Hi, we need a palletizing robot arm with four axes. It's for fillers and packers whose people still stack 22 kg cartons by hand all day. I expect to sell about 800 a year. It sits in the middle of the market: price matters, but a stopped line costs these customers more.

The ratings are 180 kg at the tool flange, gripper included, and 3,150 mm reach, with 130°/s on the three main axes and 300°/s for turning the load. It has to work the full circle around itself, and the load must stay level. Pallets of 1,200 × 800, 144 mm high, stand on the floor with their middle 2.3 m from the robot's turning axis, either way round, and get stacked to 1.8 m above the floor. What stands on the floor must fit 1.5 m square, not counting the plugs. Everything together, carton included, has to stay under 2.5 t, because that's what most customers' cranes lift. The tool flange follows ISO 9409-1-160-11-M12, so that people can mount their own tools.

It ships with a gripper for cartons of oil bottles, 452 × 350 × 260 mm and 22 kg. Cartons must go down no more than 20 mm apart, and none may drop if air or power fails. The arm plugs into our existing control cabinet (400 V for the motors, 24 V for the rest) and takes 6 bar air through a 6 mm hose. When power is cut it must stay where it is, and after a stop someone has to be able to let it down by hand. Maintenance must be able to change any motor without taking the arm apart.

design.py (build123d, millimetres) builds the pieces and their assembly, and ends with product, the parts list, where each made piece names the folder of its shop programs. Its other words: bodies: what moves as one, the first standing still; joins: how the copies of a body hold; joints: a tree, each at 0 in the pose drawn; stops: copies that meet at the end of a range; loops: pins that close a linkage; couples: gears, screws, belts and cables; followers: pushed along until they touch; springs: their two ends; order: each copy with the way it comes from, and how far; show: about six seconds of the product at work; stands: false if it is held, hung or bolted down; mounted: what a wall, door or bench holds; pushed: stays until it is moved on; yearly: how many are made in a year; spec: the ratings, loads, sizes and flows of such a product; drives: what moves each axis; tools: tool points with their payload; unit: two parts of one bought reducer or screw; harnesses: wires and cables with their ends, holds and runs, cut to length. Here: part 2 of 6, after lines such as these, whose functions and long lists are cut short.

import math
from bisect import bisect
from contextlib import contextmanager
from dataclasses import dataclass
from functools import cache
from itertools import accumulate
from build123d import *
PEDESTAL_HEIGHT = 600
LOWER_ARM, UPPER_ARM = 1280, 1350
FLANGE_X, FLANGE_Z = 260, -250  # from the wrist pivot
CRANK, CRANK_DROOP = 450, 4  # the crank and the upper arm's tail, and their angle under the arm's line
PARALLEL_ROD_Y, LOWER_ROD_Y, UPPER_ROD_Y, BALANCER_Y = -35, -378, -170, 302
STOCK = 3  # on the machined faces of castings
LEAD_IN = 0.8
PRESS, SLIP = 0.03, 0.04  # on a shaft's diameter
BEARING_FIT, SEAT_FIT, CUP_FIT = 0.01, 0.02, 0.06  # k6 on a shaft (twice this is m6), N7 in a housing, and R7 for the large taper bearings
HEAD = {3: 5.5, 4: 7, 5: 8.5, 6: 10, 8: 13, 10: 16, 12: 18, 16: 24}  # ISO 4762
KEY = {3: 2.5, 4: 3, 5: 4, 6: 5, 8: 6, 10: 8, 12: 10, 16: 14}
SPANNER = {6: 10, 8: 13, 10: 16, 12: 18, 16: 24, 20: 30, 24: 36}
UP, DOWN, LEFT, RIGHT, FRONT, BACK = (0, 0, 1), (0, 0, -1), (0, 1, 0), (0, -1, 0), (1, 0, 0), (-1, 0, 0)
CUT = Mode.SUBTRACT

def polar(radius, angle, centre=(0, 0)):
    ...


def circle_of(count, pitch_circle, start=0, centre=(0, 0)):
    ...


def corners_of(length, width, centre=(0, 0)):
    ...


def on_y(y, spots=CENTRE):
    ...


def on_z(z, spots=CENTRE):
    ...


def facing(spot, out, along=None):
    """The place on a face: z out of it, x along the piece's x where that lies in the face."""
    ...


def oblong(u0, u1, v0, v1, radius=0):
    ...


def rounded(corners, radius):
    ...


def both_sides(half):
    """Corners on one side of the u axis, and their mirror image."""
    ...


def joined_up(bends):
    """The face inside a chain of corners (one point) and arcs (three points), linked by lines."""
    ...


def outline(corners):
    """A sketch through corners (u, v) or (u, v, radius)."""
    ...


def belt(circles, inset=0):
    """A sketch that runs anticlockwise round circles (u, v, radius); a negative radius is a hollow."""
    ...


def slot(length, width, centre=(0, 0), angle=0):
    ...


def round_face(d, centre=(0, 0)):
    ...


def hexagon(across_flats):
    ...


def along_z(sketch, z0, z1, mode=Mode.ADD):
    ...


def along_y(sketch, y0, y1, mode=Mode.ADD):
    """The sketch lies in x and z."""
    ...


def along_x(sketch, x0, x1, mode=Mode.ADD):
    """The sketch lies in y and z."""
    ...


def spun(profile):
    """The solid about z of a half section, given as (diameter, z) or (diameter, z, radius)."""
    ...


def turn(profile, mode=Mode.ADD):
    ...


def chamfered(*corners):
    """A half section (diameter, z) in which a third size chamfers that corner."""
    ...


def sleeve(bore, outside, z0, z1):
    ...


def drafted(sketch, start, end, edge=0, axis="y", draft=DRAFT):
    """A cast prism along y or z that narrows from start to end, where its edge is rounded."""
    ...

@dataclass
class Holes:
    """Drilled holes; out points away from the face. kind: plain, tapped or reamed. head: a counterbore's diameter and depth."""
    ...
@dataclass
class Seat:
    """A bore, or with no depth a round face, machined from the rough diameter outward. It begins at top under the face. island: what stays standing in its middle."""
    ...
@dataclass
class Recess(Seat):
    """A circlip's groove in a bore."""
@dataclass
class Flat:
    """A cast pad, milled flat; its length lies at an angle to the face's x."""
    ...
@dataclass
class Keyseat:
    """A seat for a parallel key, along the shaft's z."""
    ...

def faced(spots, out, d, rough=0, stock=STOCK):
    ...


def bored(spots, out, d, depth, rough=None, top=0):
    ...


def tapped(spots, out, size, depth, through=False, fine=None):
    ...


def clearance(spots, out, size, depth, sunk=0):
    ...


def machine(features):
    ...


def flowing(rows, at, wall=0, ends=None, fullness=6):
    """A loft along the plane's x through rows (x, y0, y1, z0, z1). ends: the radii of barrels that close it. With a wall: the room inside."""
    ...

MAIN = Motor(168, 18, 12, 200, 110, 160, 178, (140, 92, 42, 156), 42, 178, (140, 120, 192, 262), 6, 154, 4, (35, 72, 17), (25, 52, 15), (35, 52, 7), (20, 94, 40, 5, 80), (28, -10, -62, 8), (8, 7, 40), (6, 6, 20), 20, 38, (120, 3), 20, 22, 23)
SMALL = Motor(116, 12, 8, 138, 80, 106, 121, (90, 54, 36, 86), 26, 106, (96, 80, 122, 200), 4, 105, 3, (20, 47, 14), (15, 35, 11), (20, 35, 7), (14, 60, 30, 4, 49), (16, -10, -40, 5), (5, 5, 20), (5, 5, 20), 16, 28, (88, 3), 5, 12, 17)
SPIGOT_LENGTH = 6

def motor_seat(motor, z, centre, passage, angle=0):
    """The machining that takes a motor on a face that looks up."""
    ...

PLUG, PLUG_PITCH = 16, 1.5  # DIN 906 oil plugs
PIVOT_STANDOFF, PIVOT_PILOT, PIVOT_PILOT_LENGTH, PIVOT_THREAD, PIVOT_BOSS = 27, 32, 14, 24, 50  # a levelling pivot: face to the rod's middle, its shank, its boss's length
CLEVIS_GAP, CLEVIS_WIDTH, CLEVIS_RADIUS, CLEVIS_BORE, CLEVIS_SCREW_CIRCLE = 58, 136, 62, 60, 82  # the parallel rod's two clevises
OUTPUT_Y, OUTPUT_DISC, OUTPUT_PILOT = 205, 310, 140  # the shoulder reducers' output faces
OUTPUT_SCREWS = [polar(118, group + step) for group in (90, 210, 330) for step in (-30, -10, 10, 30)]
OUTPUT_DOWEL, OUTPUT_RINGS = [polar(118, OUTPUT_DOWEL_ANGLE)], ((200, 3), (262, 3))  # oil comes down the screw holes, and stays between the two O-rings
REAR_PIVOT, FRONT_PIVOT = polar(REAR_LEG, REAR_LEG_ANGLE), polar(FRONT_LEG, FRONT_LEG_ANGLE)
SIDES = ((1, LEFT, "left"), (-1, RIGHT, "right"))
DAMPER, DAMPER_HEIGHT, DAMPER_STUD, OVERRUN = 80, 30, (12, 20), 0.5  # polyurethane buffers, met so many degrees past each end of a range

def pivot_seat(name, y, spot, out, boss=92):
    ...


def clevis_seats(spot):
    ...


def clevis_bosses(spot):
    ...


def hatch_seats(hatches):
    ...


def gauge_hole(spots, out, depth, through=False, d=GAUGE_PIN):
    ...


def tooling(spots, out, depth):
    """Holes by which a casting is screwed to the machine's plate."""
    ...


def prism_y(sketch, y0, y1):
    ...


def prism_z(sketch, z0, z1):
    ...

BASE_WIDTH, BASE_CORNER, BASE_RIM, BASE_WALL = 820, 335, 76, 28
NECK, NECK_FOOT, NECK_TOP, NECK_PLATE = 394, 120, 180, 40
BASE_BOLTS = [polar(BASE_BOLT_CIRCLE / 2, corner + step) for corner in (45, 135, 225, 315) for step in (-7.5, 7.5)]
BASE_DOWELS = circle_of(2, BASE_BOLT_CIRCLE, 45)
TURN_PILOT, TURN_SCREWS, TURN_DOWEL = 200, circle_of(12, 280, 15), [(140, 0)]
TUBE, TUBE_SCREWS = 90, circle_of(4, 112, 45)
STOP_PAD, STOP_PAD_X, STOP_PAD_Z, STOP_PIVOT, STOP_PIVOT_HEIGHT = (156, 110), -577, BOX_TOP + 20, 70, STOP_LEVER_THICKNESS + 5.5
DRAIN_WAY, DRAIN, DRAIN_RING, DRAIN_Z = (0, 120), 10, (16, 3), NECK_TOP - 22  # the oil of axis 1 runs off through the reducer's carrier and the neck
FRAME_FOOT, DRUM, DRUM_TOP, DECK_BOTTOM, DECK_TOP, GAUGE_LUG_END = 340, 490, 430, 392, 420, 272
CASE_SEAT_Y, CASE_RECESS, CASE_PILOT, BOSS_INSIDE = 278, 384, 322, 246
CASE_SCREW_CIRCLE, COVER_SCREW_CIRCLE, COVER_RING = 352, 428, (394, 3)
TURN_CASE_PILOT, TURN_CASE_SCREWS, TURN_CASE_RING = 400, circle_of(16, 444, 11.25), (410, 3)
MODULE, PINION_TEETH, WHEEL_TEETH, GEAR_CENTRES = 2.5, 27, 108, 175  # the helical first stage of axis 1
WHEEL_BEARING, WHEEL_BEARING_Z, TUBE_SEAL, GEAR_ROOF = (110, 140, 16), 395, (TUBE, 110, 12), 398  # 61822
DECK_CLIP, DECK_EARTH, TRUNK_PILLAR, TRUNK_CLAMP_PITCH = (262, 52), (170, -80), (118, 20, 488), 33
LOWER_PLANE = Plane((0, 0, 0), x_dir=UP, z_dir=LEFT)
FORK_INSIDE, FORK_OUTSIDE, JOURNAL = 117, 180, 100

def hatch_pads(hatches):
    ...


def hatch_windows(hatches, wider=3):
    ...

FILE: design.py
ROD_BEARING, ROD_EYE_WIDTH, ROD_CLIP = (40, 80, 28), 50, (83.5, 2.5, 8.5, 7, 3, 10.0)  # BS2-2208-2RS, DIN 472
ROD_ROWS = [(50, -30, 30, -20, 20), (160, -32, 32, -24, 24), (420, -36, 36, -30, 30), (860, -36, 36, -30, 30), (1120, -32, 32, -24, 24), (1230, -30, 30, -20, 20)]
ROD_EYES = [(0, 0), (0, LOWER_ARM)]
PARALLEL_ROD_FEATURES = {
    "eye faces": faced(on_y(-ROD_EYE_WIDTH / 2, ROD_EYES), RIGHT, 2 * CLEVIS_RADIUS + 2, 66),
    "bearing seats": bored(on_y(-ROD_EYE_WIDTH / 2, ROD_EYES), RIGHT, ROD_BEARING[1] - SEAT_FIT, (ROD_EYE_WIDTH + ROD_BEARING[2]) / 2, 68),
    "circlip grooves": Recess(on_y(-ROD_BEARING[2] / 2, ROD_EYES), RIGHT, ROD_CLIP[0], 0, ROD_BEARING[1], -ROD_CLIP[1] - 0.15),
    "tooling holes": tooling(on_y(-ROD_EYE_WIDTH / 2, [(0, 110), (0, LOWER_ARM - 110)]), RIGHT, ROD_EYE_WIDTH)}


@cache
def parallel_rod_casting():
    with BuildPart() as rod:
        add(flowing(ROD_ROWS, LOWER_PLANE, fullness=4.5))
        for eye in ROD_EYES:
            add([drafted(round_face(2 * CLEVIS_RADIUS - 2, eye), 0, y, 4) for y in (ROD_EYE_WIDTH / 2, -ROD_EYE_WIDTH / 2 - STOCK)])
            add([drafted(round_face(73, eye), y, 0, draft=2) for y in (30, -30)], mode=CUT)
    return rod.part


def make_parallel_rod():
    with BuildPart() as rod:
        add(parallel_rod_casting())
        machine(PARALLEL_ROD_FEATURES)
    return rod.part


# ---------------------------------------------------------------- upper arm
TAIL_PIN = polar(CRANK, 180 + CRANK_DROOP)
UPPER_ROWS = [  # along, bottom, top, left, right
    (-512, -94, 36, -30, 100), (-330, -48, 132, -52, 100), (-200, -8, 222, -80, 100), (-20, -20, 284, -100, 100), (130, -2, 274, -100, 100),
    (250, 34, 254, -93, 93), (400, 58, 226, -85, 85), (800, 18, 154, -76, 76), (1200, -36, 80, -68, 68), (1406, -56, 56, -66, 66)]
UPPER_WALL = 13
HUB_RADIUS, HUB_FACE, HUB_GAP = 94, 112, 58
HUB_BOSS = 166  # it runs on inside the arm, round each elbow bearing and its inner seal
ELBOW_BEARING, ELBOW_BEARING_Y, ELBOW_SEAL = (70, 125, 26.25), 72, (JOURNAL, 125, 12)  # 30214
TIP_FACE, TIP_GAP = 70, 30
WRIST_BEARING, WRIST_BEARING_Y, WRIST_SEAL = (40, 68, 19), 40, (50, 68, 8)  # 32008
ELBOW_INNER_SEAL, SEALING_CAP = (ELBOW_BEARING[0], 110, 8), (62, 7)  # shut the taper bearings off from the arm's hollow
SEAL_MOUTH = 3  # their bores run through to the gaps in hub and tip, with this cast lead-in: an anvil goes in there first, to back the inner ring
NIPPLE_PADS = [(0, 96, -HUB_RADIUS - 2, DOWN, 38),  # x, y, z, way and depth of the grease holes, each between a bearing and its outer seal
               *((UPPER_ARM, 58.5, way * 58, out, 28) for way, out in ((1, UP), (-1, DOWN)))]  # the wrist's lower holes are outlets, whose screws come out for greasing
UPPER_WINDOWS = [(212, 62, (532, 132), -9), (92, 36, (168, 186), -9)]
UPPER_HATCHES = [(480, 88, 132, -8), (980, 78, 58, -9)]
UPPER_FEATURES = {
    **{f"{name} {what}": feature for side, out, name in SIDES for what, feature in {
        "hub face": faced(on_y(side * HUB_FACE), out, 176, 96),
        "elbow bearing": bored(on_y(side * HUB_FACE), out, ELBOW_BEARING[1] - CUP_FIT, HUB_FACE - ELBOW_BEARING_Y, 102),
        "elbow inner seal": bored(on_y(side * ELBOW_BEARING_Y), out, ELBOW_INNER_SEAL[1], ELBOW_BEARING_Y - HUB_GAP + 1, 102),
        "tip face": faced([(UPPER_ARM, side * TIP_FACE, 0)], out, 102, 48),
        "wrist bearing": bored([(UPPER_ARM, side * TIP_FACE, 0)], out, WRIST_BEARING[1] - SEAT_FIT, TIP_FACE - WRIST_BEARING_Y, 54),
        "wrist cap": bored([(UPPER_ARM, side * WRIST_BEARING_Y, 0)], out, SEALING_CAP[0], WRIST_BEARING_Y - TIP_GAP + 1, 54)}.items()},
    **{f"grease holes {k}": tapped([(x, y, z), (x, -y, z)], out, 6, 10) for k, (x, y, z, out, _) in enumerate(NIPPLE_PADS, 1)},
    **{f"grease ways {k}": Holes([(x, y, z), (x, -y, z)], out, 3, depth, through=True) for k, (x, y, z, out, depth) in enumerate(NIPPLE_PADS, 1)},
    **clevis_seats(TAIL_PIN),
    **hatch_seats(UPPER_HATCHES),
    "equipment thread": tapped([(1050, -72, 44)], RIGHT, 8, UPPER_WALL + 4, True),  # for the user's cable clamp
    "tooling holes": tooling(on_y(HUB_FACE, [(-200, 80), (1110, 36), (1220, 18)]), LEFT, 2 * HUB_FACE)}


@cache
def upper_arm_skin():
    with BuildPart() as hub:
        for side in (1, -1):
            add(drafted(belt([(0, 0, HUB_RADIUS), (70, 110, 60), (-70, 110, 60)]), 0, side * (HUB_FACE - 4), 10))
            add(drafted(round_face(HUB_BOSS), side * 90, side * (HUB_FACE + STOCK)))
    with BuildPart() as skin:
        add(flowing(UPPER_ROWS, Plane.XZ, ends=(63, 56)))
        add(hub.part)
        add([drafted(round_face(98, (UPPER_ARM, 0)), side * 20, side * (TIP_FACE + STOCK)) for side in (1, -1)])
        add(clevis_bosses(TAIL_PIN))
        add(hatch_pads(UPPER_HATCHES))
        add([prism_y(outline(oblong(x - 8, x + 8, *sorted((0.8 * z, z)), 2)), -y - 7, y + 7) for x, y, z, *_ in NIPPLE_PADS])
    return skin.part


def upper_arm_hollow(wall):
    return flowing([(-380, -68, 94, -42, 100), *UPPER_ROWS[1:-1], (1288, -46, 64, -66, 66)], Plane.XZ, wall)


def cored_bore(x, bore, gap, face):
    """The rough hole through a pair of bosses, flared where it meets the gap between them."""
    rough, end = bore - 2 * STOCK, face + STOCK + 1
    return facing((x, 0, 0), LEFT) * spun(both_sides([(bore + 2 * SEAL_MOUTH + 2, gap - 1), (rough, gap + SEAL_MOUTH + STOCK), (rough, end), (0, end)]))


@cache
def upper_arm_room():
    """The hollow, open at the tail's clevis, between the hub's bosses, at the tip and at the windows."""
    tail_way = [(-362, 150), (-362, -8, 20), (-230, -58), (-230, -150), (-570, -150), (-570, 150)]
    with BuildPart() as room:
        add(upper_arm_hollow(UPPER_WALL))
        add([drafted(round_face(HUB_BOSS), side * HUB_FACE, side * HUB_GAP) for side in (1, -1)], mode=CUT)
        along_y(outline(tail_way), PARALLEL_ROD_Y - CLEVIS_GAP / 2, PARALLEL_ROD_Y + CLEVIS_GAP / 2)
        along_z(outline(oblong(-140, 170, -HUB_GAP, HUB_GAP, 24)), -150, 70)
        along_z(outline(oblong(1276, 1470, -TIP_GAP, TIP_GAP, 14)), -100, 100)
        add([cored_bore(0, ELBOW_INNER_SEAL[1], HUB_GAP, HUB_FACE), cored_bore(UPPER_ARM, SEALING_CAP[0], TIP_GAP, TIP_FACE)])
        along_y(round_face(CLEVIS_BORE - 2 * STOCK, TAIL_PIN), *(PARALLEL_ROD_Y + way * (CLEVIS_WIDTH / 2 + STOCK + 1) for way in (-1, 1)))
        add([drafted(slot(*window), -40, -135) for window in UPPER_WINDOWS])
        add(hatch_windows(UPPER_HATCHES))
    return room.part


def make_upper_arm():
    with BuildPart() as arm:
        add(upper_arm_skin())
        add(upper_arm_room(), mode=CUT)
        machine(UPPER_FEATURES)
    return arm.part


# ---------------------------------------------------------------- elbow link
LINK_INSIDE, LINK_OUTSIDE, LINK_PARTING = -203, -290, -250
LINK_BEARING, LINK_BEARING_Y, LINK_SEAL = (60, 110, 23.75), (-215, -275), (80, 110, 10)  # two 30212, at their inner rings' backs
CAP, CAP_SCREWS = 148, circle_of(4, 128, 45)
LINK_SHAPE = [(0, 0, 88), (*FRONT_PIVOT, 44), (196, 338, -80), (-316, 270, -80), (*REAR_PIVOT, 44), (-390, -30, -140)]
LINK_PLAN = [(-470, -347), (-340, -347, 40), (-210, -287, 20), (140, -287, 20), (262, LINK_PARTING, 30), (380, LINK_PARTING), (380, -201), (250, -201, 30), (130, -229, 30), (-210, -229, 30), (-350, -301, 40), (-470, -301)]
LINK_POCKET = [(-200, 72, 16), (-104, 30, 16), (-70, 100, 30), (70, 100, 30), (104, 50, 10), (128, 70, 10), (128, 228, 16), (-200, 184, 16)]
LINK_FEATURES = {
    "cap face": faced(on_y(LINK_OUTSIDE), RIGHT, CAP + 10, 92),
    "outer bearing": bored(on_y(LINK_OUTSIDE), RIGHT, LINK_BEARING[1] - CUP_FIT, LINK_BEARING_Y[1] - LINK_OUTSIDE + LINK_BEARING[2], 96),
    "cap screws": tapped(on_y(LINK_OUTSIDE, CAP_SCREWS), RIGHT, 6, 14),
    "inner face": faced(on_y(LINK_INSIDE), LEFT, CAP + 10, 92),
    "inner bearing": bored(on_y(LINK_INSIDE), LEFT, LINK_BEARING[1] - CUP_FIT, LINK_INSIDE - LINK_BEARING_Y[0] + LINK_BEARING[2], 96),
    **pivot_seat("rear pivot", LOWER_ROD_Y + PIVOT_STANDOFF, REAR_PIVOT, RIGHT, 76),
    **pivot_seat("front pivot", UPPER_ROD_Y - PIVOT_STANDOFF, FRONT_PIVOT, LEFT, 76),
    "tooling holes": tooling(on_y(LINK_OUTSIDE, [(-176, 150), (-176, 90), (104, 196), (104, 120)]), RIGHT, 30)}


@cache
def link_casting():
    with BuildPart() as link:
        add([drafted(belt(LINK_SHAPE), LINK_PARTING, y) for y in (-360, -190)])
        along_z(outline(LINK_PLAN), -150, 350, Mode.INTERSECT)
        add(drafted(outline(LINK_POCKET), -220, -267, 6, draft=4), mode=CUT)
        add([drafted(round_face(CAP + 6), LINK_PARTING, y) for y in (LINK_OUTSIDE - STOCK, LINK_INSIDE + STOCK)])
        add(drafted(round_face(76, REAR_PIVOT), -330, LOWER_ROD_Y + PIVOT_STANDOFF - STOCK))
        add(drafted(round_face(76, FRONT_PIVOT), -220, UPPER_ROD_Y - PIVOT_STANDOFF + STOCK))
        add([drafted(round_face(101), y, LINK_PARTING, draft=2) for y in (LINK_PARTING - 55, LINK_PARTING + 55)], mode=CUT)
        add(drafted(slot(112, 30, (-36, 146), 6), -295, -255, draft=4), mode=CUT)  # lifting slot
    return link.part


def make_link():
    with BuildPart() as link:
        add(link_casting())
        machine(LINK_FEATURES)
    return link.part


# ---------------------------------------------------------------- wrist housing
CHEEK_INSIDE, CHEEK_OUTSIDE, WRIST_JOURNAL_Y = 76, 126, 120
POT, POT_BOTTOM, POT_TOP = 204, -205, -85
WRIST_CASE_SEAT, WRIST_CASE, WRIST_CASE_PILOT, WRIST_CASE_CIRCLE = -190, 170, 136, 154
AXIS_4 = (FLANGE_X, 0)
LEVER_SHAPE = [(0, 0, 54), (180, -48, 102), (*FRONT_PIVOT, 50), (84, 50, -30)]
LEVER_PANEL = [(180, -58, 52), (280, 150, 30)]
LEFT_CHEEK_SHAPE = [(0, 0, 54), (170, -100, 56), (250, -124, 32)]
WRIST_JOURNAL_SCREWS = circle_of(4, 72, 45)
WRIST_CLIP, TORQUE_PIN = (128, 2, POT_TOP - 24), (126, 22, POT_BOTTOM + 40)  # on the bridge between the cheeks
WRIST_CLIP_TURN, BRACKET_FOOT_X = 25, 342
BRACKET_SCREWS = circle_of(2, 32, 90, (BRACKET_FOOT_X, 0))
WRIST_FEATURES = {
    "underside": faced(on_z(POT_BOTTOM, [AXIS_4]), DOWN, POT + 4, WRIST_CASE - 10),
    "reducer recess": Seat(on_z(POT_BOTTOM, [AXIS_4]), DOWN, WRIST_CASE + 2, WRIST_CASE_SEAT - POT_BOTTOM, WRIST_CASE_PILOT - 8),
    "reducer pilot": bored(on_z(WRIST_CASE_SEAT, [AXIS_4]), DOWN, WRIST_CASE_PILOT, 34),
    "reducer screws": tapped(on_z(WRIST_CASE_SEAT, circle_of(12, WRIST_CASE_CIRCLE, 15, AXIS_4)), DOWN, 8, 20),
    "torque pin face": faced([TORQUE_PIN], DOWN, 30),
    "torque pin": tapped([TORQUE_PIN], DOWN, 10, 20),
    "motor pad": Flat(on_z(POT_TOP, [AXIS_4]), UP, SMALL.flange + 10, SMALL.flange + 10),
    "bracket pad": faced([(BRACKET_FOOT_X, 0, POT_TOP)], UP, 80),
    **motor_seat(SMALL, POT_TOP, AXIS_4, 56),
    "bracket screws": tapped(on_z(POT_TOP, BRACKET_SCREWS), UP, 6, 14),
    "clip pad": faced([WRIST_CLIP], UP, 30),
    "clip post": tapped([WRIST_CLIP], UP, 6, 12),
    **{f"{name} {what}": feature for side, out, name in SIDES for what, feature in {
        "journal recess": faced(on_y(side * WRIST_JOURNAL_Y), out, 94, 40, CHEEK_OUTSIDE - WRIST_JOURNAL_Y),
        "journal bore": bored(on_y(side * WRIST_JOURNAL_Y), out, WRIST_SEAL[0], WRIST_JOURNAL_Y - CHEEK_INSIDE + 1, 42),
        "journal screws": tapped(on_y(side * WRIST_JOURNAL_Y, WRIST_JOURNAL_SCREWS), out, 8, 18)}.items()},
    **pivot_seat("rod pivot", UPPER_ROD_Y + PIVOT_STANDOFF, FRONT_PIVOT, RIGHT, 80),
    "oil plug": tapped([(FLANGE_X + POT / 2, 0, -135)], FRONT, PLUG, 40, True, PLUG_PITCH),  # filled up to this hole
    "gauge hole": gauge_hole([(FLANGE_X + POT / 2, 0, POT_BOTTOM + 25)], FRONT, 10, d=6),  # a forked gauge joins it to the tool flange's
    "cheek tooling holes": tooling(on_y(-CHEEK_OUTSIDE, [(80, -48), (112, -84)]), RIGHT, 2 * CHEEK_OUTSIDE),
    "lever tooling hole": tooling([(262, -CHEEK_OUTSIDE, 110)], RIGHT, CHEEK_OUTSIDE - CHEEK_INSIDE),
    "bridge tooling holes": tooling(on_z(-112, [(170, 64), (170, -64)]), UP, 44),
    "upright tooling holes": tooling(on_z(40, [(58, 101), (58, -101)]), UP, 150)}


def wrist_hollows():
    oil_room = spun([(0, -230), (WRIST_CASE - 4, -230), (WRIST_CASE - 4, WRIST_CASE_SEAT - STOCK), (WRIST_CASE_PILOT - 6, WRIST_CASE_SEAT - STOCK), (WRIST_CASE_PILOT - 6, POT_TOP - 26, 8), (60, POT_TOP - 26), (60, -60), (0, -60)])
    return [Pos(*AXIS_4) * oil_room, prism_y(round_face(44), -CHEEK_OUTSIDE - 1, CHEEK_OUTSIDE + 1)]


@cache
def wrist_casting():
    rod_face = UPPER_ROD_Y + PIVOT_STANDOFF
    with BuildPart() as housing:
        add(drafted(belt(LEVER_SHAPE), -CHEEK_INSIDE, -CHEEK_OUTSIDE, 6))
        add(drafted(belt(LEVER_PANEL), -CHEEK_OUTSIDE - 1, -CHEEK_OUTSIDE + 7, draft=25), mode=CUT)
        along_y(outline([(70, 60), (215, -76, 30), (420, -76), (420, 340), (70, 340)]), rod_face + PIVOT_BOSS, 0, CUT)  # room for the motor
        add(drafted(round_face(80, FRONT_PIVOT), -CHEEK_OUTSIDE + 10, rod_face - STOCK))
        add(Pos(*AXIS_4) * spun([(0, POT_BOTTOM - STOCK), (POT, POT_BOTTOM - STOCK, 10), (POT, POT_TOP - 2, 6), (0, POT_TOP - 2)]))
        add(drafted(belt(LEFT_CHEEK_SHAPE), CHEEK_INSIDE, CHEEK_OUTSIDE, 6))
        along_y(outline([(96, -112, 8), (146, -156, 8), (210, -156), (210, -112)]), -CHEEK_INSIDE - 4, CHEEK_INSIDE + 4)  # bridge
        add([prism_z(outline([(*c, 16) for c in corners_of(SMALL.flange + 6, SMALL.flange + 6, AXIS_4)]), POT_TOP - 8, POT_TOP + STOCK), prism_z(slot(56, 30, (BRACKET_FOOT_X, 0), 90), POT_TOP - 8, POT_TOP + STOCK),
             prism_z(round_face(24, WRIST_CLIP[:2]), -120, WRIST_CLIP[2] + STOCK), prism_z(round_face(26, TORQUE_PIN[:2]), TORQUE_PIN[2] - STOCK, -118)])
        add(wrist_hollows(), mode=CUT)
    return housing.part


def make_wrist_housing():
    with BuildPart() as housing:
        add(wrist_casting())
        machine(WRIST_FEATURES)
    return housing.part


# ---------------------------------------------------------------- standard parts
DOWELS = {6: 10, 20: 40}  # ISO 2338 m6, with their lengths; drawn without their oversize
WASHERS = {16: (17, 30, 3), 20: (21, 37, 3), 24: (25, 44, 4)}  # ISO 7089
END_WASHER, FRICTION_WASHER, POST_STUD = (9, 40, 4), (STOP_PIVOT, 85, 6), 8
STOP_WASHER, RESOLVER_WASHER = (26, 85, 6), (5.3, 15, 1.2)  # ISO 7094 and ISO 7093
SHOULDER_SCREWS = {"Torque pin": (12, 120, 10, 16), "Claw pin": (12, 16, 10, 16), "Anchor pin": (12, 100, 10, 16)}  # ISO 7379: shoulder and thread, each with its length


def spigot_for(bore):
    """An h6 pilot for an H7 bore: the three between a motor and its reducer leave the input gear 0.04 off centre at most."""
    return bore - (0.02 if bore <= 140 else 0.03)


def make_turned(profile, features=None):
    with BuildPart() as piece:
        turn(profile)
        machine(features or {})
    return piece.part


@cache
def make_hatch_screw():
    """ISO 7380 M6 x 16: its low head passes under the balancer."""
    with BuildPart() as screw:
        turn([(0, -16), (4.8, -16), (6, -15.4), (6, 0), (10.5, 0), (10.5, 0.5), (8.2, 2.5, 5), (4.8, 3.3), (0, 3.3)])
        along_z(hexagon(4), 1.2, 3.3, CUT)
    return screw.part

@cache
def make_cap_screw(size, length):
    """ISO 4762."""
    with BuildPart() as screw:
        turn(chamfered((0, -length), (size, -length, min(0.6, 0.12 * size)), (size, 0), (HEAD[size], 0), (HEAD[size], size, 0.09 * size), (0, size)))
        along_z(hexagon(KEY[size]), 0.45 * size, size, CUT)
    return screw.part


def hexagon_head(across_flats, z0, z1):
    corner = across_flats / math.cos(math.radians(30)) + 0.2
    return prism_z(hexagon(across_flats), z0, z1) & spun(chamfered((0, z0), (corner, z0, 0.085 * across_flats), (corner, z1, 0.085 * across_flats), (0, z1)))


@cache
def make_hexagon_bolt(size, length):
    """ISO 4017."""
    with BuildPart() as bolt:
        add(hexagon_head(SPANNER[size], 0, 0.625 * size))
        turn(chamfered((0, -length), (size, -length, 0.6), (size, 0), (0, 0)))
    return bolt.part


@cache
def make_nut(size, height, collar=0):
    """ISO 4032 and 4035; with a collar, ISO 7040."""
    with BuildPart() as nut:
        add(hexagon_head(SPANNER[size], 0, height))
        if collar:
            turn([(0, height), (0.94 * SPANNER[size], height), (0.8 * SPANNER[size], height + collar), (0, height + collar)])
        along_z(round_face(size), 0, height + collar, CUT)
    return nut.part


@cache
def make_panel_nut(size):
    with BuildPart() as nut:
        along_z(hexagon(size + 4) - round_face(size), 0, 4)
    return nut.part


@cache
def make_ring(bore, outside, length):
    return make_turned(sleeve(bore, outside, 0, length))


@cache
def make_bush(bore, seat, length):
    """s7 outside, for a seat of H7."""
    return make_ring(bore, seat + 2 * PRESS, length)


@cache
def make_dowel(d, length):
    return make_turned(chamfered((0, 0), (d, 0, 0.1 * d), (d, length, 0.1 * d), (0, length)))


@cache
def make_shoulder_screw(d, length, thread, thread_length):
    """ISO 7379, its shoulder on z = 0."""
    with BuildPart() as screw:
        turn(chamfered((0, -thread_length), (thread, -thread_length, 0.6), (thread, 0), (d - SLIP, 0), (d - SLIP, length), (1.5 * d, length), (1.5 * d, length + 0.7 * d, 0.8), (0, length + 0.7 * d)))
        along_z(hexagon(d / 2), length + 0.25 * d, length + d, CUT)
    return screw.part


@cache
def make_ring_nut(thread, outside, height):
    """DIN 981, series KM."""
    with BuildPart() as nut:
        turn(chamfered((thread, 0), (outside, 0, 0.18 * height), (outside, height, 0.5), (thread, height)))
        with PolarLocations(outside / 2, 4):
            Box(0.5 * height, 0.65 * height, 3 * height, mode=CUT)
    return nut.part


@cache
def make_o_ring(bore, cord):
    with BuildPart() as ring:
        Torus((bore + cord) / 2, cord / 2)
    return ring.part


@cache
def make_shaft_seal(shaft, outside, width):
    """DIN 3760 A, its closed side on z = 0."""
    return make_turned([(outside - 1, 0), (outside, 0.1 * width), (outside, width), (outside - 4, width), (outside - 4, 0.3 * width), (shaft + 0.6 * width, 0.3 * width),
                        (shaft + 0.7 * width, 0.9 * width), (shaft + 0.4 * width, 0.95 * width), (shaft, 0.75 * width), (shaft, 0.65 * width), (shaft + 0.4 * width, 0.25 * width), (shaft + 0.4 * width, 0)])


@cache
def make_circlip(groove, thickness, lug, back, hole, gap):
    """DIN 472, as it sits in its groove."""
    outer = groove / 2
    reach, across = outer - lug + hole, gap / 2 + hole
    lean = math.asin(across / reach)
    with BuildPart() as clip:
        with BuildSketch() as flat:
            Circle(outer + back)
            with Locations((0, -0.2 * back)):
                Circle(outer - 0.8 * back, mode=CUT)
            with Locations(Rot(0, 0, math.degrees(lean))), Locations((-gap / 4, -outer)):
                Rectangle(2 * hole + gap / 2, 2 * lug)
            mirror(about=Plane.YZ)
            Circle(outer, mode=Mode.INTERSECT)
            Rectangle(gap, groove, align=(Align.CENTER, Align.MAX), mode=CUT)
            fillet(flat.vertices(), 0.2 * back)
            with Locations(*[(side * across, -reach * math.cos(lean)) for side in (-1, 1)]):
                Circle(hole / 2, mode=CUT)
        extrude(amount=thickness)
    return clip.part


# A bearing's balls or rollers are one with its inner ring, and the lips of the 2RS types are left off
RACEWAYS = {  # the line between the two rings: shares of the section's height and of the width
    "ball": [(0.34, 0), (0.34, 0.14), (0.62, 0.2), (0.78, 0.36), (0.8, 0.5), (0.78, 0.64), (0.62, 0.8), (0.34, 0.86), (0.34, 1)],
    "spherical": [(0.36, 0), (0.36, 0.08), (0.72, 0.12), (0.79, 0.3), (0.81, 0.5), (0.79, 0.7), (0.72, 0.88), (0.36, 0.92), (0.36, 1)]}


@cache
def make_outer_ring(kind, bore, outside, width):
    """A taper roller bearing has its outer ring's back on z = 0."""
    race = RACEWAYS.get(kind, [(0.62, 0), (0.86, 0.8)])
    return make_turned(chamfered((outside, 0, 0.6), (outside, race[-1][1] * width, 0.6), *((bore + (outside - bore) * h + 0.1, width * w) for h, w in race[::-1])))


@cache
def make_inner_ring(kind, bore, outside, width):
    race = RACEWAYS.get(kind, [(0.25, 0.09), (0.25, 0.17), (0.656, 0.12), (0.854, 0.78), (0.46, 0.86), (0.46, 1)])
    return make_turned(chamfered((bore, width, 0.6), (bore, race[0][1] * width, 0.6), *((bore + (outside - bore) * h, width * w) for h, w in race)))


@cache
def make_oil_plug():
    """DIN 906."""
    with BuildPart() as plug:
        turn(chamfered((0, -8), (PLUG, -8, 1), (PLUG, 2, 0.6), (0, 2)))
        along_z(hexagon(8), -3, 2, CUT)
    return plug.part


@cache
def make_damper():
    size, length = DAMPER_STUD
    return make_turned(chamfered((0, -length), (size, -length, 0.6), (size, 0), (DAMPER, 0), (DAMPER, 4), (DAMPER - 4, DAMPER_HEIGHT, 3), (0, DAMPER_HEIGHT)))


GREASE_NIPPLE_D = 6  # thread, major diameter
GREASE_NIPPLE_DEEP = 5.5  # length of the thread
GREASE_NIPPLE_AF = 7  # hexagon, across flats
GREASE_NIPPLE_BODY = 3  # height of the hexagon
GREASE_NIPPLE_ANGLE = 0  # the head's lean from the thread's axis
GREASE_NIPPLE_Z = 3  # height at which the head's axis leaves the thread's
GREASE_NIPPLE_OUT = 0  # along the head's axis to its foot
GREASE_NIPPLE_HEAD = 6.5  # diameter of the head's bead, which the coupler grips


def make_grease_nipple_nipple():
    lean = math.radians(GREASE_NIPPLE_ANGLE)
    along = (math.sin(lean), 0, math.cos(lean))
    with BuildPart() as nipple:
        Cylinder(GREASE_NIPPLE_D / 2, GREASE_NIPPLE_DEEP, align=(Align.CENTER, Align.CENTER, Align.MAX))
        chamfer(nipple.edges().group_by(Axis.Z)[0], 0.6)
        with BuildSketch():
            RegularPolygon(GREASE_NIPPLE_AF / 2, 6, major_radius=False, rotation=30)  # a flat faces +x
        extrude(amount=GREASE_NIPPLE_BODY)
        with BuildSketch(Plane(origin=(0, 0, GREASE_NIPPLE_Z), x_dir=(along[2], 0, -along[0]), z_dir=(0, -1, 0))):  # half the head
            f = GREASE_NIPPLE_OUT
            Polygon((0, 0), (3, 0), (3, f), (2.45, f + 1.4), (2.45, f + 2.8), (GREASE_NIPPLE_HEAD / 2, f + 3.8), (GREASE_NIPPLE_HEAD / 2, f + 4.9), (1.6, f + 7.5), (0, f + 7.5), align=None)
        revolve(axis=Axis((0, 0, GREASE_NIPPLE_Z), along))
        with Locations(Plane(origin=(0, 0, GREASE_NIPPLE_Z), x_dir=(along[2], 0, -along[0]), z_dir=along).offset(GREASE_NIPPLE_OUT + 7.5)):
            Cylinder(1, 1, mode=Mode.SUBTRACT)
            with Locations((0, 0, -0.9)):
                Sphere(0.9)  # the ball that closes it
        with Locations((0, 0, -GREASE_NIPPLE_DEEP)):
            Cylinder(1.25, GREASE_NIPPLE_DEEP + GREASE_NIPPLE_Z, align=(Align.CENTER, Align.CENTER, Align.MIN), mode=Mode.SUBTRACT)
    return nipple.part


DIAMOND_SHANK, DIAMOND_LENGTH = 12, 15
BASE_PIN = (20, DIAMOND_LENGTH, DIAMOND_SHANK)  # head, the length of each half, shank
PILOT_PINS = {12: (DIAMOND_SHANK - 2 * SLIP, DIAMOND_LENGTH, DIAMOND_SHANK), 8: (8 - SLIP, 8, 8)}  # pilots centre the reducers and the tool, and these only set the angle


@cache
def make_diamond_pin(head, length, shank):
    """Its head stands on z = 0, and bears along y only."""
    with BuildPart() as pin:
        turn(stepped(-length, [(shank + PRESS, 0), (head, length)]))
        along_z(round_face(1.2 * head) - outline([(0.4 * head, 0), (0, 0.7 * head), (-0.4 * head, 0), (0, -0.7 * head)]), 0, DIAMOND_LENGTH, CUT)
    return pin.part


@cache
def make_standoff(size, length):
    with BuildPart() as standoff:
        along_z(hexagon(HEAD[size]), 0, length)
        along_z(round_face(size), -POST_STUD, 0)
        along_z(round_face(size), length - 12, length, CUT)
    return standoff.part


CLIP_WALL, CLIP_TAB, CLIP_REACH = 3, 2, 10  # of a P-clip: band and liner, both legs, from the bundle's side to the screw


@cache
def make_p_clip(d):
    """Its screw at the origin; the bundle runs along x."""
    centre = (d / 2 + CLIP_REACH, d / 2 + CLIP_WALL)
    with BuildPart() as clip:
        along_x(round_face(d + 2 * CLIP_WALL - 0.2, centre), -8, 8)
        along_z(outline([(-7.5, -7.5, 6), (7.5, -7.5, 6), (7.5, centre[0]), (-7.5, centre[0])]), 0, CLIP_TAB)
        along_x(round_face(d, centre), -8, 8, CUT)
        along_z(round_face(6.4), 0, CLIP_TAB, CUT)
    return clip.part


TRUNK_CLIP, CONDUIT_CLIP, ARM_CLIP, HOSE_CLIP, CLAMP_HALF = 20, 25, 15, 12, (30, 50, 18)


@cache
def make_clamp_half():
    """DIN 3015-1, group 3; the bundle runs along x."""
    with BuildPart() as half:
        along_z(outline(rounded(corners_of(*CLAMP_HALF[:2]), 3)), 0, CLAMP_HALF[2])
        along_x(round_face(TRUNK_CLIP), -CLAMP_HALF[0], CLAMP_HALF[0], CUT)
        machine({"screw holes": clearance(on_z(CLAMP_HALF[2], circle_of(2, TRUNK_CLAMP_PITCH, 90)), UP, 6, CLAMP_HALF[2])})
    return half.part


def make_plate(corners, thickness, features=None, windows=()):
    with BuildPart() as plate:
        along_z(outline(corners), 0, thickness)
        for window in windows:
            along_z(window, 0, thickness, CUT)
        machine(features or {})
    return plate.part


# ---------------------------------------------------------------- pedestal
PEDESTAL, TOP_PLATE, BOX_TUBE = 1000, 25, (150, 6, 12)  # the tube's side, wall and corner
TOP_FACE = TOP_PLATE - 2  # what is left under the base, once the welded pedestal is faced
FOOT, FOOT_CORNER, FOOT_THICKNESS, ANCHOR_PITCH, ANCHOR = 290, 55, 20, 196, (16, 45)
LEG_PITCH, LEG_LENGTH, RAIL_LENGTH = PEDESTAL - BOX_TUBE[0], PEDESTAL_HEIGHT - TOP_FACE - FOOT_THICKNESS, PEDESTAL - 2 * BOX_TUBE[0]
RAIL_HEIGHTS = (PEDESTAL_HEIGHT - TOP_FACE - BOX_TUBE[0] / 2, 275)
TOP_FEATURES = {"mounting face": Flat(on_z(TOP_FACE), UP, PEDESTAL + 50, BASE_WIDTH + 20),
                "bolt threads": tapped(on_z(TOP_FACE, BASE_BOLTS), UP, 24, TOP_FACE, True),
                **{name: Holes(on_z(TOP_FACE, [spot]), UP, d, TOP_FACE, "reamed", True) for name, spot, d in zip(("dowel hole", "diamond pin hole"), BASE_DOWELS, (20, DIAMOND_SHANK))},
                "tooling holes": tooling(on_z(TOP_PLATE, both_sides([(x, 460) for x in (-300, 0, 300)])), UP, TOP_PLATE)}
FOOT_FEATURES = {"anchor holes": Holes(on_z(FOOT_THICKNESS, corners_of(ANCHOR_PITCH, ANCHOR_PITCH)), UP, 20, FOOT_THICKNESS, through=True),
                 "vent": Holes(on_z(FOOT_THICKNESS), UP, 20, FOOT_THICKNESS, through=True)}
RAIL_FEATURES = {"vent": Holes([(0, -BOX_TUBE[0] / 2, RAIL_LENGTH / 2)], RIGHT, 8, BOX_TUBE[1], through=True)}


def make_pedestal_top():
    return make_plate(rounded(corners_of(PEDESTAL, PEDESTAL), BOX_TUBE[2]), TOP_PLATE, TOP_FEATURES)


@cache
def make_pedestal_foot():
    half, short = FOOT / 2, FOOT / 2 - FOOT_CORNER
    return make_plate(both_sides([(half, short), (short, half), (-short, half), (-half, short)]), FOOT_THICKNESS, FOOT_FEATURES)


@cache
def make_anchor():
    """What stands above the floor; its 125 in the concrete are left off"""
    return make_turned(stepped(0, [ANCHOR], 0.6))


def make_box_tube(length, features):
    side, wall, corner = BOX_TUBE
    with BuildPart() as tube:
        with BuildSketch():
            RectangleRounded(side, side, corner)
            RectangleRounded(side - 2 * wall, side - 2 * wall, corner - wall, mode=CUT)
        extrude(amount=length)
        machine(features)
    return tube.part


@cache
def make_pedestal_leg():
    return make_box_tube(LEG_LENGTH, {})


@cache
def make_pedestal_rail():
    return make_box_tube(RAIL_LENGTH, RAIL_FEATURES)


# ---------------------------------------------------------------- servo motors; flange sealant closes their joints
FRONT_BEARING_Z, CUP_SPIGOT, CUP_FLANGE, LID, WINDING_HEAD, BRAKE_HUB, MOTOR_DRAFT = 8, 5, 12, 10, 11, 24, 1.1
RESOLVER, RESOLVER_SCREW_PITCH = (12, 37, 18), 46  # size 15: bore, outside, length
RESOLVER_CLAMP, RESOLVER_NIP = (5, 12), 0.5  # a screw clamps the resolver's rotor to its shoulder: the shaft ends so much short of it
STATOR_SHRINK = 0.0016  # of the diameter: the stator drops into a housing at 160 C, and is still gripped at 140 C, where the thermistors have long tripped
STATOR_PIN, STATOR_PIN_DEPTH = 6, 3  # sets the winding's angle to the resolver
BRAKE_PILOT, RESOLVER_PILOT, PILOT_PLAY = 3, 2, 0.02  # the brake is centred in its housing, and the resolver in the brake
SIGNAL_THREAD, SOCKET_HEIGHT, SOCKET_TAIL = 16, 22, 9


def rear_bearing_z(motor):
    return motor.length - CUP_SPIGOT


def resolver_z(motor):
    return motor.cup[2] + motor.brake[2]


def socket_spots(motor):
    """The power and the signal socket, on the brake housing's pad."""
    return [(way * motor.socket_pitch / 2, -motor.cup[0] / 2 - 1, motor.cup[3] - 21) for way in (-1, 1)]


def lead_holes(motor):
    """For the winding's leads and, apart from them, the thermistors'."""
    return [polar((motor.cup[1] + motor.brake[1]) / 4, angle) for angle in (140, 40)]


def at_stator_pin(motor):
    return facing((0, motor.stator[0] / 2 - STATOR_PIN_DEPTH, sum(motor.stator[2:]) / 2), LEFT)


def octagon(motor, inset=0):
    a, b = motor.flats / 2 - inset, (motor.diagonal / 2 - inset) * math.sqrt(2) - motor.flats / 2 + inset
    return outline(rounded(both_sides([(a, b), (b, a), (-b, a), (-a, b)]), 14))


def housing_bore(motor):
    bearing_top = FRONT_BEARING_Z + motor.front_bearing[2] + 1
    return chamfered((motor.seal[1], -SPIGOT_LENGTH), (motor.seal[1], FRONT_BEARING_Z), (motor.front_bearing[1], FRONT_BEARING_Z), (motor.front_bearing[1], bearing_top, LEAD_IN),
                     (motor.stator[0] - 5, bearing_top), (motor.stator[0] - 5, motor.stator[2]), (motor.stator[0], motor.stator[2]), (motor.stator[0], motor.length, LEAD_IN), (1.42 * motor.flange, motor.length))


def housing_front(motor):
    return chamfered((motor.seal[1], -SPIGOT_LENGTH), (spigot_for(motor.spigot), -SPIGOT_LENGTH, LEAD_IN), (spigot_for(motor.spigot), 0), (1.42 * motor.flange, 0))


def housing_features(motor):
    return {"flange holes": clearance(on_z(motor.flange_thickness, circle_of(4, motor.bolt_circle, 45)), UP, motor.bolt, motor.flange_thickness),
            "cup screws": tapped(on_z(motor.length, circle_of(4, motor.cup_circle, 45)), UP, motor.cup_screw, 2 * motor.cup_screw + 3),
            "stator pin": Holes([(0, motor.flats / 2, sum(motor.stator[2:]) / 2)], LEFT, STATOR_PIN, (motor.flats - motor.stator[0]) / 2 + 1, "reamed", True)}


def motor_housing_skin(motor):
    with BuildPart() as skin:
        add(drafted(outline(rounded(corners_of(motor.flange, motor.flange), 13)), -STOCK, motor.flange_thickness, axis="z"))
        add(drafted(octagon(motor), motor.flange_thickness, motor.length + STOCK, axis="z", draft=MOTOR_DRAFT))
        add(drafted(round_face(motor.spigot + 2 * STOCK), -STOCK, -SPIGOT_LENGTH - STOCK, axis="z"))
    return skin.part


@cache
def make_motor_housing(motor):
    with BuildPart() as housing:
        add(motor_housing_skin(motor))
        turn(housing_front(motor) + housing_bore(motor)[:0:-1], Mode.INTERSECT)
        machine(housing_features(motor))
    return housing.part


def cup_front(motor):
    """From the shaft's hole out over the bearing seat and the spigot."""
    z, (_, outside, width) = rear_bearing_z(motor), motor.rear_bearing
    return chamfered((outside - 7, z + width + 0.2), (outside, z + width + 0.2), (outside, z, LEAD_IN), (spigot_for(motor.stator[0]), z, LEAD_IN), (spigot_for(motor.stator[0]), motor.length), (motor.diagonal + 20, motor.length))


def cup_inside(motor):
    _, inside, floor, end = motor.cup
    return chamfered((motor.diagonal + 20, end), (inside, end, LEAD_IN), (inside, floor + BRAKE_PILOT), (motor.brake[1], floor + BRAKE_PILOT, 0.5), (motor.brake[1], floor), (motor.rear_bearing[1] - 7, floor))


def cup_features(motor):
    outside, inside, floor, end = motor.cup
    power, signal = socket_spots(motor)
    return {"socket pad": Flat([(0, *power[1:])], RIGHT, motor.socket_pitch + 56, 34),
            "power socket": tapped([power], RIGHT, motor.power_thread, 20, True, 1.5), "signal socket": tapped([signal], RIGHT, SIGNAL_THREAD, 20, True, 1.5),
            "flange holes": clearance(on_z(motor.length + CUP_FLANGE, circle_of(4, motor.cup_circle, 45)), UP, motor.cup_screw, CUP_FLANGE),
            "lid screws": tapped(on_z(end, circle_of(4, (outside + inside) / 2 - 1, 45)), UP, motor.lid_screw, 12),
            "brake screws": tapped(on_z(floor, circle_of(3, motor.brake[4], 90)), UP, motor.brake[3], 12),
            "lead holes": Holes(on_z(floor + BRAKE_PILOT, lead_holes(motor)), UP, (inside - motor.brake[1]) / 2 - 1, floor + BRAKE_PILOT - rear_bearing_z(motor), through=True)}


def brake_housing_skin(motor):
    outside, _, _, end = motor.cup
    half_pad = motor.socket_pitch / 2 + 15
    with BuildPart() as skin:
        add(drafted(octagon(motor, 2), motor.length - STOCK, motor.length + CUP_FLANGE, axis="z"))
        add(drafted(round_face(outside + 1), motor.length, end + STOCK, axis="z", draft=MOTOR_DRAFT))
        add(drafted(outline(oblong(-half_pad, half_pad, -outside / 2 - 4.5, 0, 4)), motor.length - STOCK, end + STOCK, axis="z", draft=MOTOR_DRAFT))
        add(drafted(round_face(motor.stator[0] + 2 * STOCK), motor.length - STOCK, rear_bearing_z(motor) - STOCK, axis="z"))
    return skin.part


@cache
def make_brake_housing(motor):
    with BuildPart() as cup:
        add(brake_housing_skin(motor))
        turn(cup_front(motor) + cup_inside(motor), Mode.INTERSECT)
        machine(cup_features(motor))
    return cup.part


def lid_profile(motor):
    outside, inside, _, end = motor.cup
    return chamfered((0, end - 3), (inside - 0.1, end - 3, 0.5), (inside - 0.1, end), (outside - 2, end), (outside - 2, end + 6, 0.8), (inside - 4, end + 6), (inside - 12, end + LID), (0, end + LID))


def lid_features(motor):
    return {"screw holes": clearance([(x, y, z + 6) for x, y, z in cup_features(motor)["lid screws"].spots], UP, motor.lid_screw, 6)}


@cache
def make_motor_lid(motor):
    return make_turned(lid_profile(motor), lid_features(motor))


def shaft_seats(motor):
    return (motor.shaft_end[0] - 0.01, motor.front_bearing[0] + BEARING_FIT, motor.rotor_bore + 2 * PRESS, motor.rear_bearing[0] + BEARING_FIT, motor.brake[0] + PRESS, RESOLVER[0] + BEARING_FIT)


def shaft_profile(motor):
    (_, shoulder, tip, _), (_, _, rotor_from, rotor_to) = motor.shaft_end, motor.stator
    gear, front, rotor, rear, brake, resolver = shaft_seats(motor)
    steps = [(gear, shoulder), (front, FRONT_BEARING_Z + motor.front_bearing[2]), (motor.rotor_bore + 3, rotor_from), (rotor, rotor_to + 1), (motor.rear_bearing[0] + 6, rear_bearing_z(motor)),
             (rear, motor.cup[2] + 1), (brake, resolver_z(motor) + 1), (resolver, resolver_z(motor) + RESOLVER[2] - RESOLVER_NIP)]
    return stepped(tip, steps, 0.4)


def stepped(start, steps, edge=LEAD_IN, bore=0):
    """The half section of a shaft from its steps (diameter, end), chamfered at each outer corner that isn't a groove's."""
    corners, sizes = [(bore, start)], [bore, *(d for d, _ in steps), bore]
    grooves = [0 < k <= len(steps) and sizes[k - 1] > d < sizes[k + 1] for k, d in enumerate(sizes)]
    for k, (d, end) in enumerate(steps, 1):
        corners += [(d, z, edge) if d - sizes[j] > 2.2 * edge and not grooves[j] else (d, z) for j, z in ((k - 1, start), (k + 1, end))]
        start = end
    return chamfered(*corners, (bore, start))


@dataclass(frozen=True)
class Key:
    """A parallel key on the +x side of a shaft of diameter d, its middle at z."""
    d: float
    z: float
    width: float
    height: float
    length: float

    @property
    def floor(self):
        return self.d / 2 - {5: 3, 6: 3.5, 7: 4}[self.height]  # DIN 6885

    @property
    def keyway_top(self):
        return self.floor + self.height + 0.3

    def seat(self):
        return Keyseat([(self.d / 2, 0, self.z)], FRONT, self.length, self.width, self.d / 2 - self.floor)


def gear_key(motor):
    return Key(motor.shaft_end[0], sum(motor.shaft_end[1:3]) / 2, *motor.key)


def brake_key(motor):
    return Key(motor.brake[0], motor.cup[2] + BRAKE_HUB - motor.brake_key[2] / 2, *motor.brake_key)


def shaft_features(motor):
    _, _, tip, screw = motor.shaft_end
    return {"gear keyseat": gear_key(motor).seat(), "brake keyseat": brake_key(motor).seat(), "end thread": tapped(on_z(tip), DOWN, screw, 2 * screw + 4),
            "clamp thread": tapped(on_z(resolver_z(motor) + RESOLVER[2] - RESOLVER_NIP), UP, *RESOLVER_CLAMP)}


@cache
def make_motor_shaft(motor):
    return make_turned(shaft_profile(motor), shaft_features(motor))


@cache
def make_key(key):
    with BuildPart() as piece:
        along_x(slot(key.length, key.width, (0, key.z), 90), key.floor, key.floor + key.height)
    return piece.part


@cache
def make_stator(motor):
    outside, gap, z0, z1 = motor.stator
    with BuildPart() as stator:
        turn(sleeve(gap + 1, round(outside * (1 + STATOR_SHRINK), 2), z0, z1))
        turn([(*corner, 4) for corner in sleeve(gap + 7, outside - 8, z0 - WINDING_HEAD, z1 + WINDING_HEAD)])
        with Locations((0, 0, (z0 + z1) / 2)), PolarLocations(gap / 2, 12):
            Box(5, 3, z1 - z0, mode=CUT)
        add(at_stator_pin(motor) * prism_z(round_face(STATOR_PIN), 0, 2 * STATOR_PIN_DEPTH), mode=CUT)
    return stator.part


@cache
def make_rotor(motor):
    _, gap, z0, z1 = motor.stator
    with BuildPart() as rotor:
        turn(sleeve(motor.rotor_bore, gap - 1, z0, z1))
        with Locations((0, 0, (z0 + z1) / 2)), PolarLocations(gap / 2, 8):
            Box(7, 3, z1 - z0, mode=CUT)
    return rotor.part


def brake_features(motor):
    return {"screw holes": clearance(on_z(resolver_z(motor), circle_of(3, motor.brake[4], 90)), UP, motor.brake[3], motor.brake[2]),
            "resolver screws": tapped(on_z(resolver_z(motor), circle_of(2, RESOLVER_SCREW_PITCH)), UP, 3, 8)}


@cache
def make_brake_magnet(motor):
    (bore, outside, length, _, screw_circle), z = motor.brake, motor.cup[2]
    recess = (RESOLVER[1], z + length, 0.3), (RESOLVER[1], z + length - RESOLVER_PILOT - 0.5), (bore + 13, z + length - RESOLVER_PILOT - 0.5)
    return make_turned(chamfered((bore + 13, z), (outside - PILOT_PLAY, z, 0.5), (outside - PILOT_PLAY, z + length, 1), *recess,
                                 (bore + 13, z + 11), (screw_circle - 7, z + 11), (screw_circle - 7, z + 5), (bore + 13, z + 5)), brake_features(motor))


@cache
def make_brake_disc(motor):
    (bore, _, _, _, screw_circle), z = motor.brake, motor.cup[2]
    with BuildPart() as disc:
        turn([(0, z + 1), (bore + 11, z + 1), (bore + 11, z + 5.1), (screw_circle - 9, z + 5.1), (screw_circle - 9, z + 10.9), (bore + 11, z + 10.9), (bore + 11, z + BRAKE_HUB), (0, z + BRAKE_HUB)])
        keyed_bore(brake_key(motor), z, z + BRAKE_HUB)
    return disc.part


@cache
def make_resolver_stator():
    with BuildPart() as stator:
        along_z(slot(RESOLVER_SCREW_PITCH + 8, 9), 0, 2)
        along_z(round_face(RESOLVER[1] - PILOT_PLAY), -RESOLVER_PILOT, RESOLVER[2])
        along_z(round_face(23), -RESOLVER_PILOT, RESOLVER[2], CUT)
        machine({"ears": clearance(on_z(2, circle_of(2, RESOLVER_SCREW_PITCH)), UP, 3, 2)})
    return stator.part


@cache
def make_resolver_rotor():
    return make_turned(sleeve(RESOLVER[0], 22, 0, RESOLVER[2] - 1))


def keyed_bore(key, z0, z1):
    along_z(round_face(key.d), z0, z1, CUT)
    along_z(outline(oblong(0, key.keyway_top, -key.width / 2, key.width / 2)), z0, z1, CUT)


@cache
def make_socket(thread, barrel):
    """A round panel socket with a threaded tail."""
    with BuildPart() as socket:
        turn([(0, -SOCKET_TAIL), (thread, -SOCKET_TAIL), (thread, 0), (barrel, 0), (barrel, SOCKET_HEIGHT), (barrel - 4, SOCKET_HEIGHT), (barrel - 4, 9), (barrel - 7, 9), (barrel - 7, SOCKET_HEIGHT - 1), (0, SOCKET_HEIGHT - 1)])
        along_z(Rot(0, 0, 30) * hexagon(max(barrel, thread) + 3), 0, 5)
    return socket.part


BACKLASH, GEAR_WIDTH, TOOTH_LEAD = 0.05, 24, 2.5  # the backlash is each gear's
HELIX = math.degrees(math.acos(MODULE * (PINION_TEETH + WHEEL_TEETH) / 2 / GEAR_CENTRES))  # right-handed on the pinion
MOTOR_SHIM = (40, 50, 0.15)  # DIN 988, chosen at assembly to leave a main motor's shaft 0.05 of end float against the teeth's thrust
WHEEL_Z, WHEEL_WEB, WHEEL_PILOT, WHEEL_SCREWS = 367, 14, 120, circle_of(6, 160)
PINION_END = MAIN.shaft_end[2] - 2


def pitch_circle(teeth):
    return 2 * GEAR_CENTRES * teeth / (PINION_TEETH + WHEEL_TEETH)


def tip_circle(teeth):
    return pitch_circle(teeth) + 2 * MODULE


PINION_LEAD = round(math.pi * pitch_circle(PINION_TEETH) / math.tan(math.radians(HELIX)), 1)


def gear_outline(teeth):
    """The section across the axis of helical involute teeth of 20 degrees, the first on +x."""
    pitch, slant = pitch_circle(teeth) / 2, math.cos(math.radians(HELIX))
    base, root, tip = pitch * math.cos(math.atan(math.tan(math.radians(20)) / slant)), pitch - 1.25 * MODULE, pitch + MODULE
    involute = lambda r: math.tan(a := math.acos(min(base / r, 1))) - a
    half = lambda r: math.degrees(math.pi / 2 / teeth - BACKLASH / 2 / pitch + involute(pitch) - involute(r))
    radii, bends = [max(base, root), (max(base, root) + tip) / 2 - 0.3, tip], []
    for k in range(teeth):
        rising, falling = ([polar(r, 360 * k / teeth + way * half(r)) for r in [root] * (base > root) + radii][::-way] for way in (-1, 1))
        bends += [*([p] for p in rising[:-3]), rising[-3:], falling[:3], *([p] for p in falling[3:])]
    return joined_up(bends)


def helical_teeth(teeth, helix, z, width):
    twist = math.degrees(2 * width * math.tan(math.radians(helix)) / pitch_circle(teeth))
    loft([Pos(0, 0, z + part * width) * Rot(0, 0, (part - 0.5) * twist) * gear_outline(teeth) for part in (0, 0.5, 1)], clean=False)


def pinion_profile(bore=MAIN.shaft_end[0]):
    return chamfered((bore, PINION_END), (tip_circle(PINION_TEETH), PINION_END, TOOTH_LEAD), (tip_circle(PINION_TEETH), PINION_END + GEAR_WIDTH + 2, TOOTH_LEAD), (46, PINION_END + GEAR_WIDTH + 2),
                     (46, MAIN.shaft_end[1], LEAD_IN), (bore, MAIN.shaft_end[1], LEAD_IN))


def tooth_lead(teeth, z, way):
    """Chamfers the teeth's ends, so that they find their mesh as the motor goes in."""
    tip = tip_circle(teeth)
    turn([(tip - 2 * TOOTH_LEAD, z), (tip + 2, z), (tip + 2, z + way * (TOOTH_LEAD + 1))], CUT)


def make_pinion():
    with BuildPart() as pinion:
        helical_teeth(PINION_TEETH, HELIX, PINION_END, GEAR_WIDTH + 2)
        tooth_lead(PINION_TEETH, PINION_END, 1)
        tooth_lead(PINION_TEETH, PINION_END + GEAR_WIDTH + 2, -1)
        turn([(min(d, 50), z) for d, z in pinion_profile()])
        keyed_bore(gear_key(MAIN), PINION_END, MAIN.shaft_end[1])
    return pinion.part


def wheel_profile(outside=tip_circle(WHEEL_TEETH)):
    top, seat = WHEEL_Z + GEAR_WIDTH, WHEEL_BEARING[0] + BEARING_FIT
    return chamfered((96, WHEEL_Z + 5), (WHEEL_PILOT, WHEEL_Z + 5), (WHEEL_PILOT, WHEEL_Z, LEAD_IN), (outside, WHEEL_Z), (outside, top, TOOTH_LEAD), (118, top), (118, WHEEL_BEARING_Z),
                     (seat, WHEEL_BEARING_Z), (seat, WHEEL_BEARING_Z + WHEEL_BEARING[2], LEAD_IN), (96, WHEEL_BEARING_Z + WHEEL_BEARING[2]))


WHEEL_FEATURES = {"screw holes": clearance(on_z(WHEEL_Z + GEAR_WIDTH, WHEEL_SCREWS), UP, 8, GEAR_WIDTH, sunk=GEAR_WIDTH - WHEEL_WEB),
                  "oil holes": tooling(on_z(WHEEL_Z + GEAR_WIDTH, circle_of(4, 240, 45)), UP, GEAR_WIDTH)}


def make_centre_wheel():
    with BuildPart() as wheel:
        helical_teeth(WHEEL_TEETH, -HELIX, WHEEL_Z, GEAR_WIDTH)
        along_z(round_face(200), WHEEL_Z, WHEEL_Z + GEAR_WIDTH, CUT)
        tooth_lead(WHEEL_TEETH, WHEEL_Z + GEAR_WIDTH, -1)
        turn(wheel_profile(210))
        machine(WHEEL_FEATURES)
    return wheel.part


TURN_CASE_FLANGE = 58
TURN_CASE_FEATURES = {"screw holes": clearance(on_z(FRAME_FOOT - TURN_CASE_FLANGE, TURN_CASE_SCREWS), DOWN, 12, TURN_CASE_FLANGE)}
TURN_CARRIER_FEATURES = {"screws": tapped(on_z(NECK_TOP, TURN_SCREWS), DOWN, 16, 30), "dowel": Holes(on_z(NECK_TOP, TURN_DOWEL), DOWN, 12, 16),
                         "oil way": Holes(on_z(NECK_TOP, [DRAIN_WAY]), DOWN, DRAIN, 170, through=True)}
TURN_INPUT_FEATURES = {"screws": tapped(on_z(WHEEL_Z, WHEEL_SCREWS), UP, 8, 15, True)}


def make_turn_reducer_case():
    flange, pilot = FRAME_FOOT - TURN_CASE_FLANGE, spigot_for(TURN_CASE_PILOT)
    return make_turned(chamfered((301, 244), (396, 244, 6), (404, flange), (474, flange, 3), (474, FRAME_FOOT, 1), (pilot, FRAME_FOOT), (pilot, FRAME_FOOT + 8, LEAD_IN),
                                 (301, FRAME_FOOT + 8), (301, 326), (345, 326), (345, 266), (301, 266)), TURN_CASE_FEATURES)


def make_turn_reducer_carrier():
    pilot = spigot_for(TURN_PILOT)
    return make_turned(chamfered((TUBE + 0.1, NECK_TOP - 5, 2), (pilot, NECK_TOP - 5, LEAD_IN), (pilot, NECK_TOP), (376, NECK_TOP, 6), (376, 240, 10), (300.8, 240), (300.8, 266.1), (344.8, 266.1),
                                 (344.8, 325.9), (300.8, 325.9), (300.8, 346), (130.2, 346), (130.2, 280), (TUBE + 0.1, 280)), TURN_CARRIER_FEATURES)


def make_turn_reducer_input():
    pilot = WHEEL_PILOT - SLIP
    return make_turned(chamfered((98, 280.1), (130, 280.1), (130, WHEEL_Z - 15), (184, WHEEL_Z - 15), (184, WHEEL_Z), (pilot, WHEEL_Z), (pilot, WHEEL_Z + 4, 0.5), (98, WHEEL_Z + 4)), TURN_INPUT_FEATURES)


TUBE_FLANGE_Z, TUBE_RING, TUBE_RING_Z, TUBE_BORE = NECK_TOP - NECK_PLATE, (85, 3), 200, 78
TUBE_ENDS = (TUBE_FLANGE_Z - 8, DRUM_TOP + 6)
TUBE_PROFILE = stepped(TUBE_ENDS[0], [(128, TUBE_FLANGE_Z), (TUBE, TUBE_RING_Z - 2), (TUBE_RING[0] + 0.2, TUBE_RING_Z + 2), (TUBE, TUBE_ENDS[1])], 1.5, bore=TUBE_BORE)
TUBE_FEATURES = {"screw holes": clearance(on_z(TUBE_ENDS[0], TUBE_SCREWS), DOWN, 6, 8)}


def make_cable_tube():
    return make_turned(TUBE_PROFILE, TUBE_FEATURES)


@cache
def make_tube_liner():
    """A nylon bell mouth in each end of the tube keeps the harness off the steel."""
    return make_turned([(TUBE_BORE - 10, -24, 3), (TUBE_BORE - 2, -24), (TUBE_BORE + 0.1, -21), (TUBE_BORE + 0.1, 0), (TUBE - 1, 0), (TUBE - 1, 4, 1), (TUBE_BORE - 10, 4, 9)])


CASE_SEAT, CASE_FLANGE = CASE_SEAT_Y - OUTPUT_Y, 30  # from the output face
CASE_RING, CASE_RING_Z = (317, 3), CASE_SEAT - 8
SHOULDER_CASE_FEATURES = {"screw holes": clearance(on_z(CASE_SEAT + CASE_FLANGE, circle_of(16, CASE_SCREW_CIRCLE)), UP, 12, CASE_FLANGE)}
SHOULDER_CARRIER_FEATURES = {"screw holes": clearance(on_z(CASE_SEAT + CASE_FLANGE, OUTPUT_SCREWS), UP, 16, CASE_SEAT + CASE_FLANGE, sunk=18), "dowel": Holes(on_z(0, OUTPUT_DOWEL), DOWN, 12, 16)}


def pilot_groove(pilot, ring, z):
    """The corners of an O-ring's groove in a pilot."""
    return (pilot, z - 2), (ring[0] + 0.2, z - 2), (ring[0] + 0.2, z + 2), (pilot, z + 2)


@cache
def make_shoulder_reducer_case():
    top, pilot = CASE_SEAT + CASE_FLANGE, spigot_for(CASE_PILOT)
    return make_turned(chamfered((284.2, 14), (pilot, 14, 2), *pilot_groove(pilot, CASE_RING, CASE_RING_Z), (pilot, CASE_SEAT), (378, CASE_SEAT, 1), (378, top, 1),
                                 (284.2, top), (284.2, 84), (304.2, 84), (304.2, 34), (284.2, 34)), SHOULDER_CASE_FEATURES)


def planet_gears(d, circle, z0, z1):
    """The three spur gears on a cycloidal reducer's eccentric shafts."""
    add([prism_z(round_face(d, spot), z0, z1) for spot in circle_of(3, circle, 30)])


@cache
def make_shoulder_reducer_carrier():
    top, pilot = CASE_SEAT + CASE_FLANGE, spigot_for(OUTPUT_PILOT)
    with BuildPart() as carrier:
        turn(chamfered((0, -5), (pilot, -5, LEAD_IN), (pilot, 0), (284, 0, 1), (284, 34.1), (304, 34.1), (304, 83.9), (284, 83.9), (284, top), (50, top), (50, 60), (0, 60)))
        planet_gears(92, 140, top, top + 12)
        machine(SHOULDER_CARRIER_FEATURES)
    return carrier.part


INPUT_GEAR = {MAIN: (46, -70), SMALL: (28, -74)}  # outside and tip, from the motor's flange
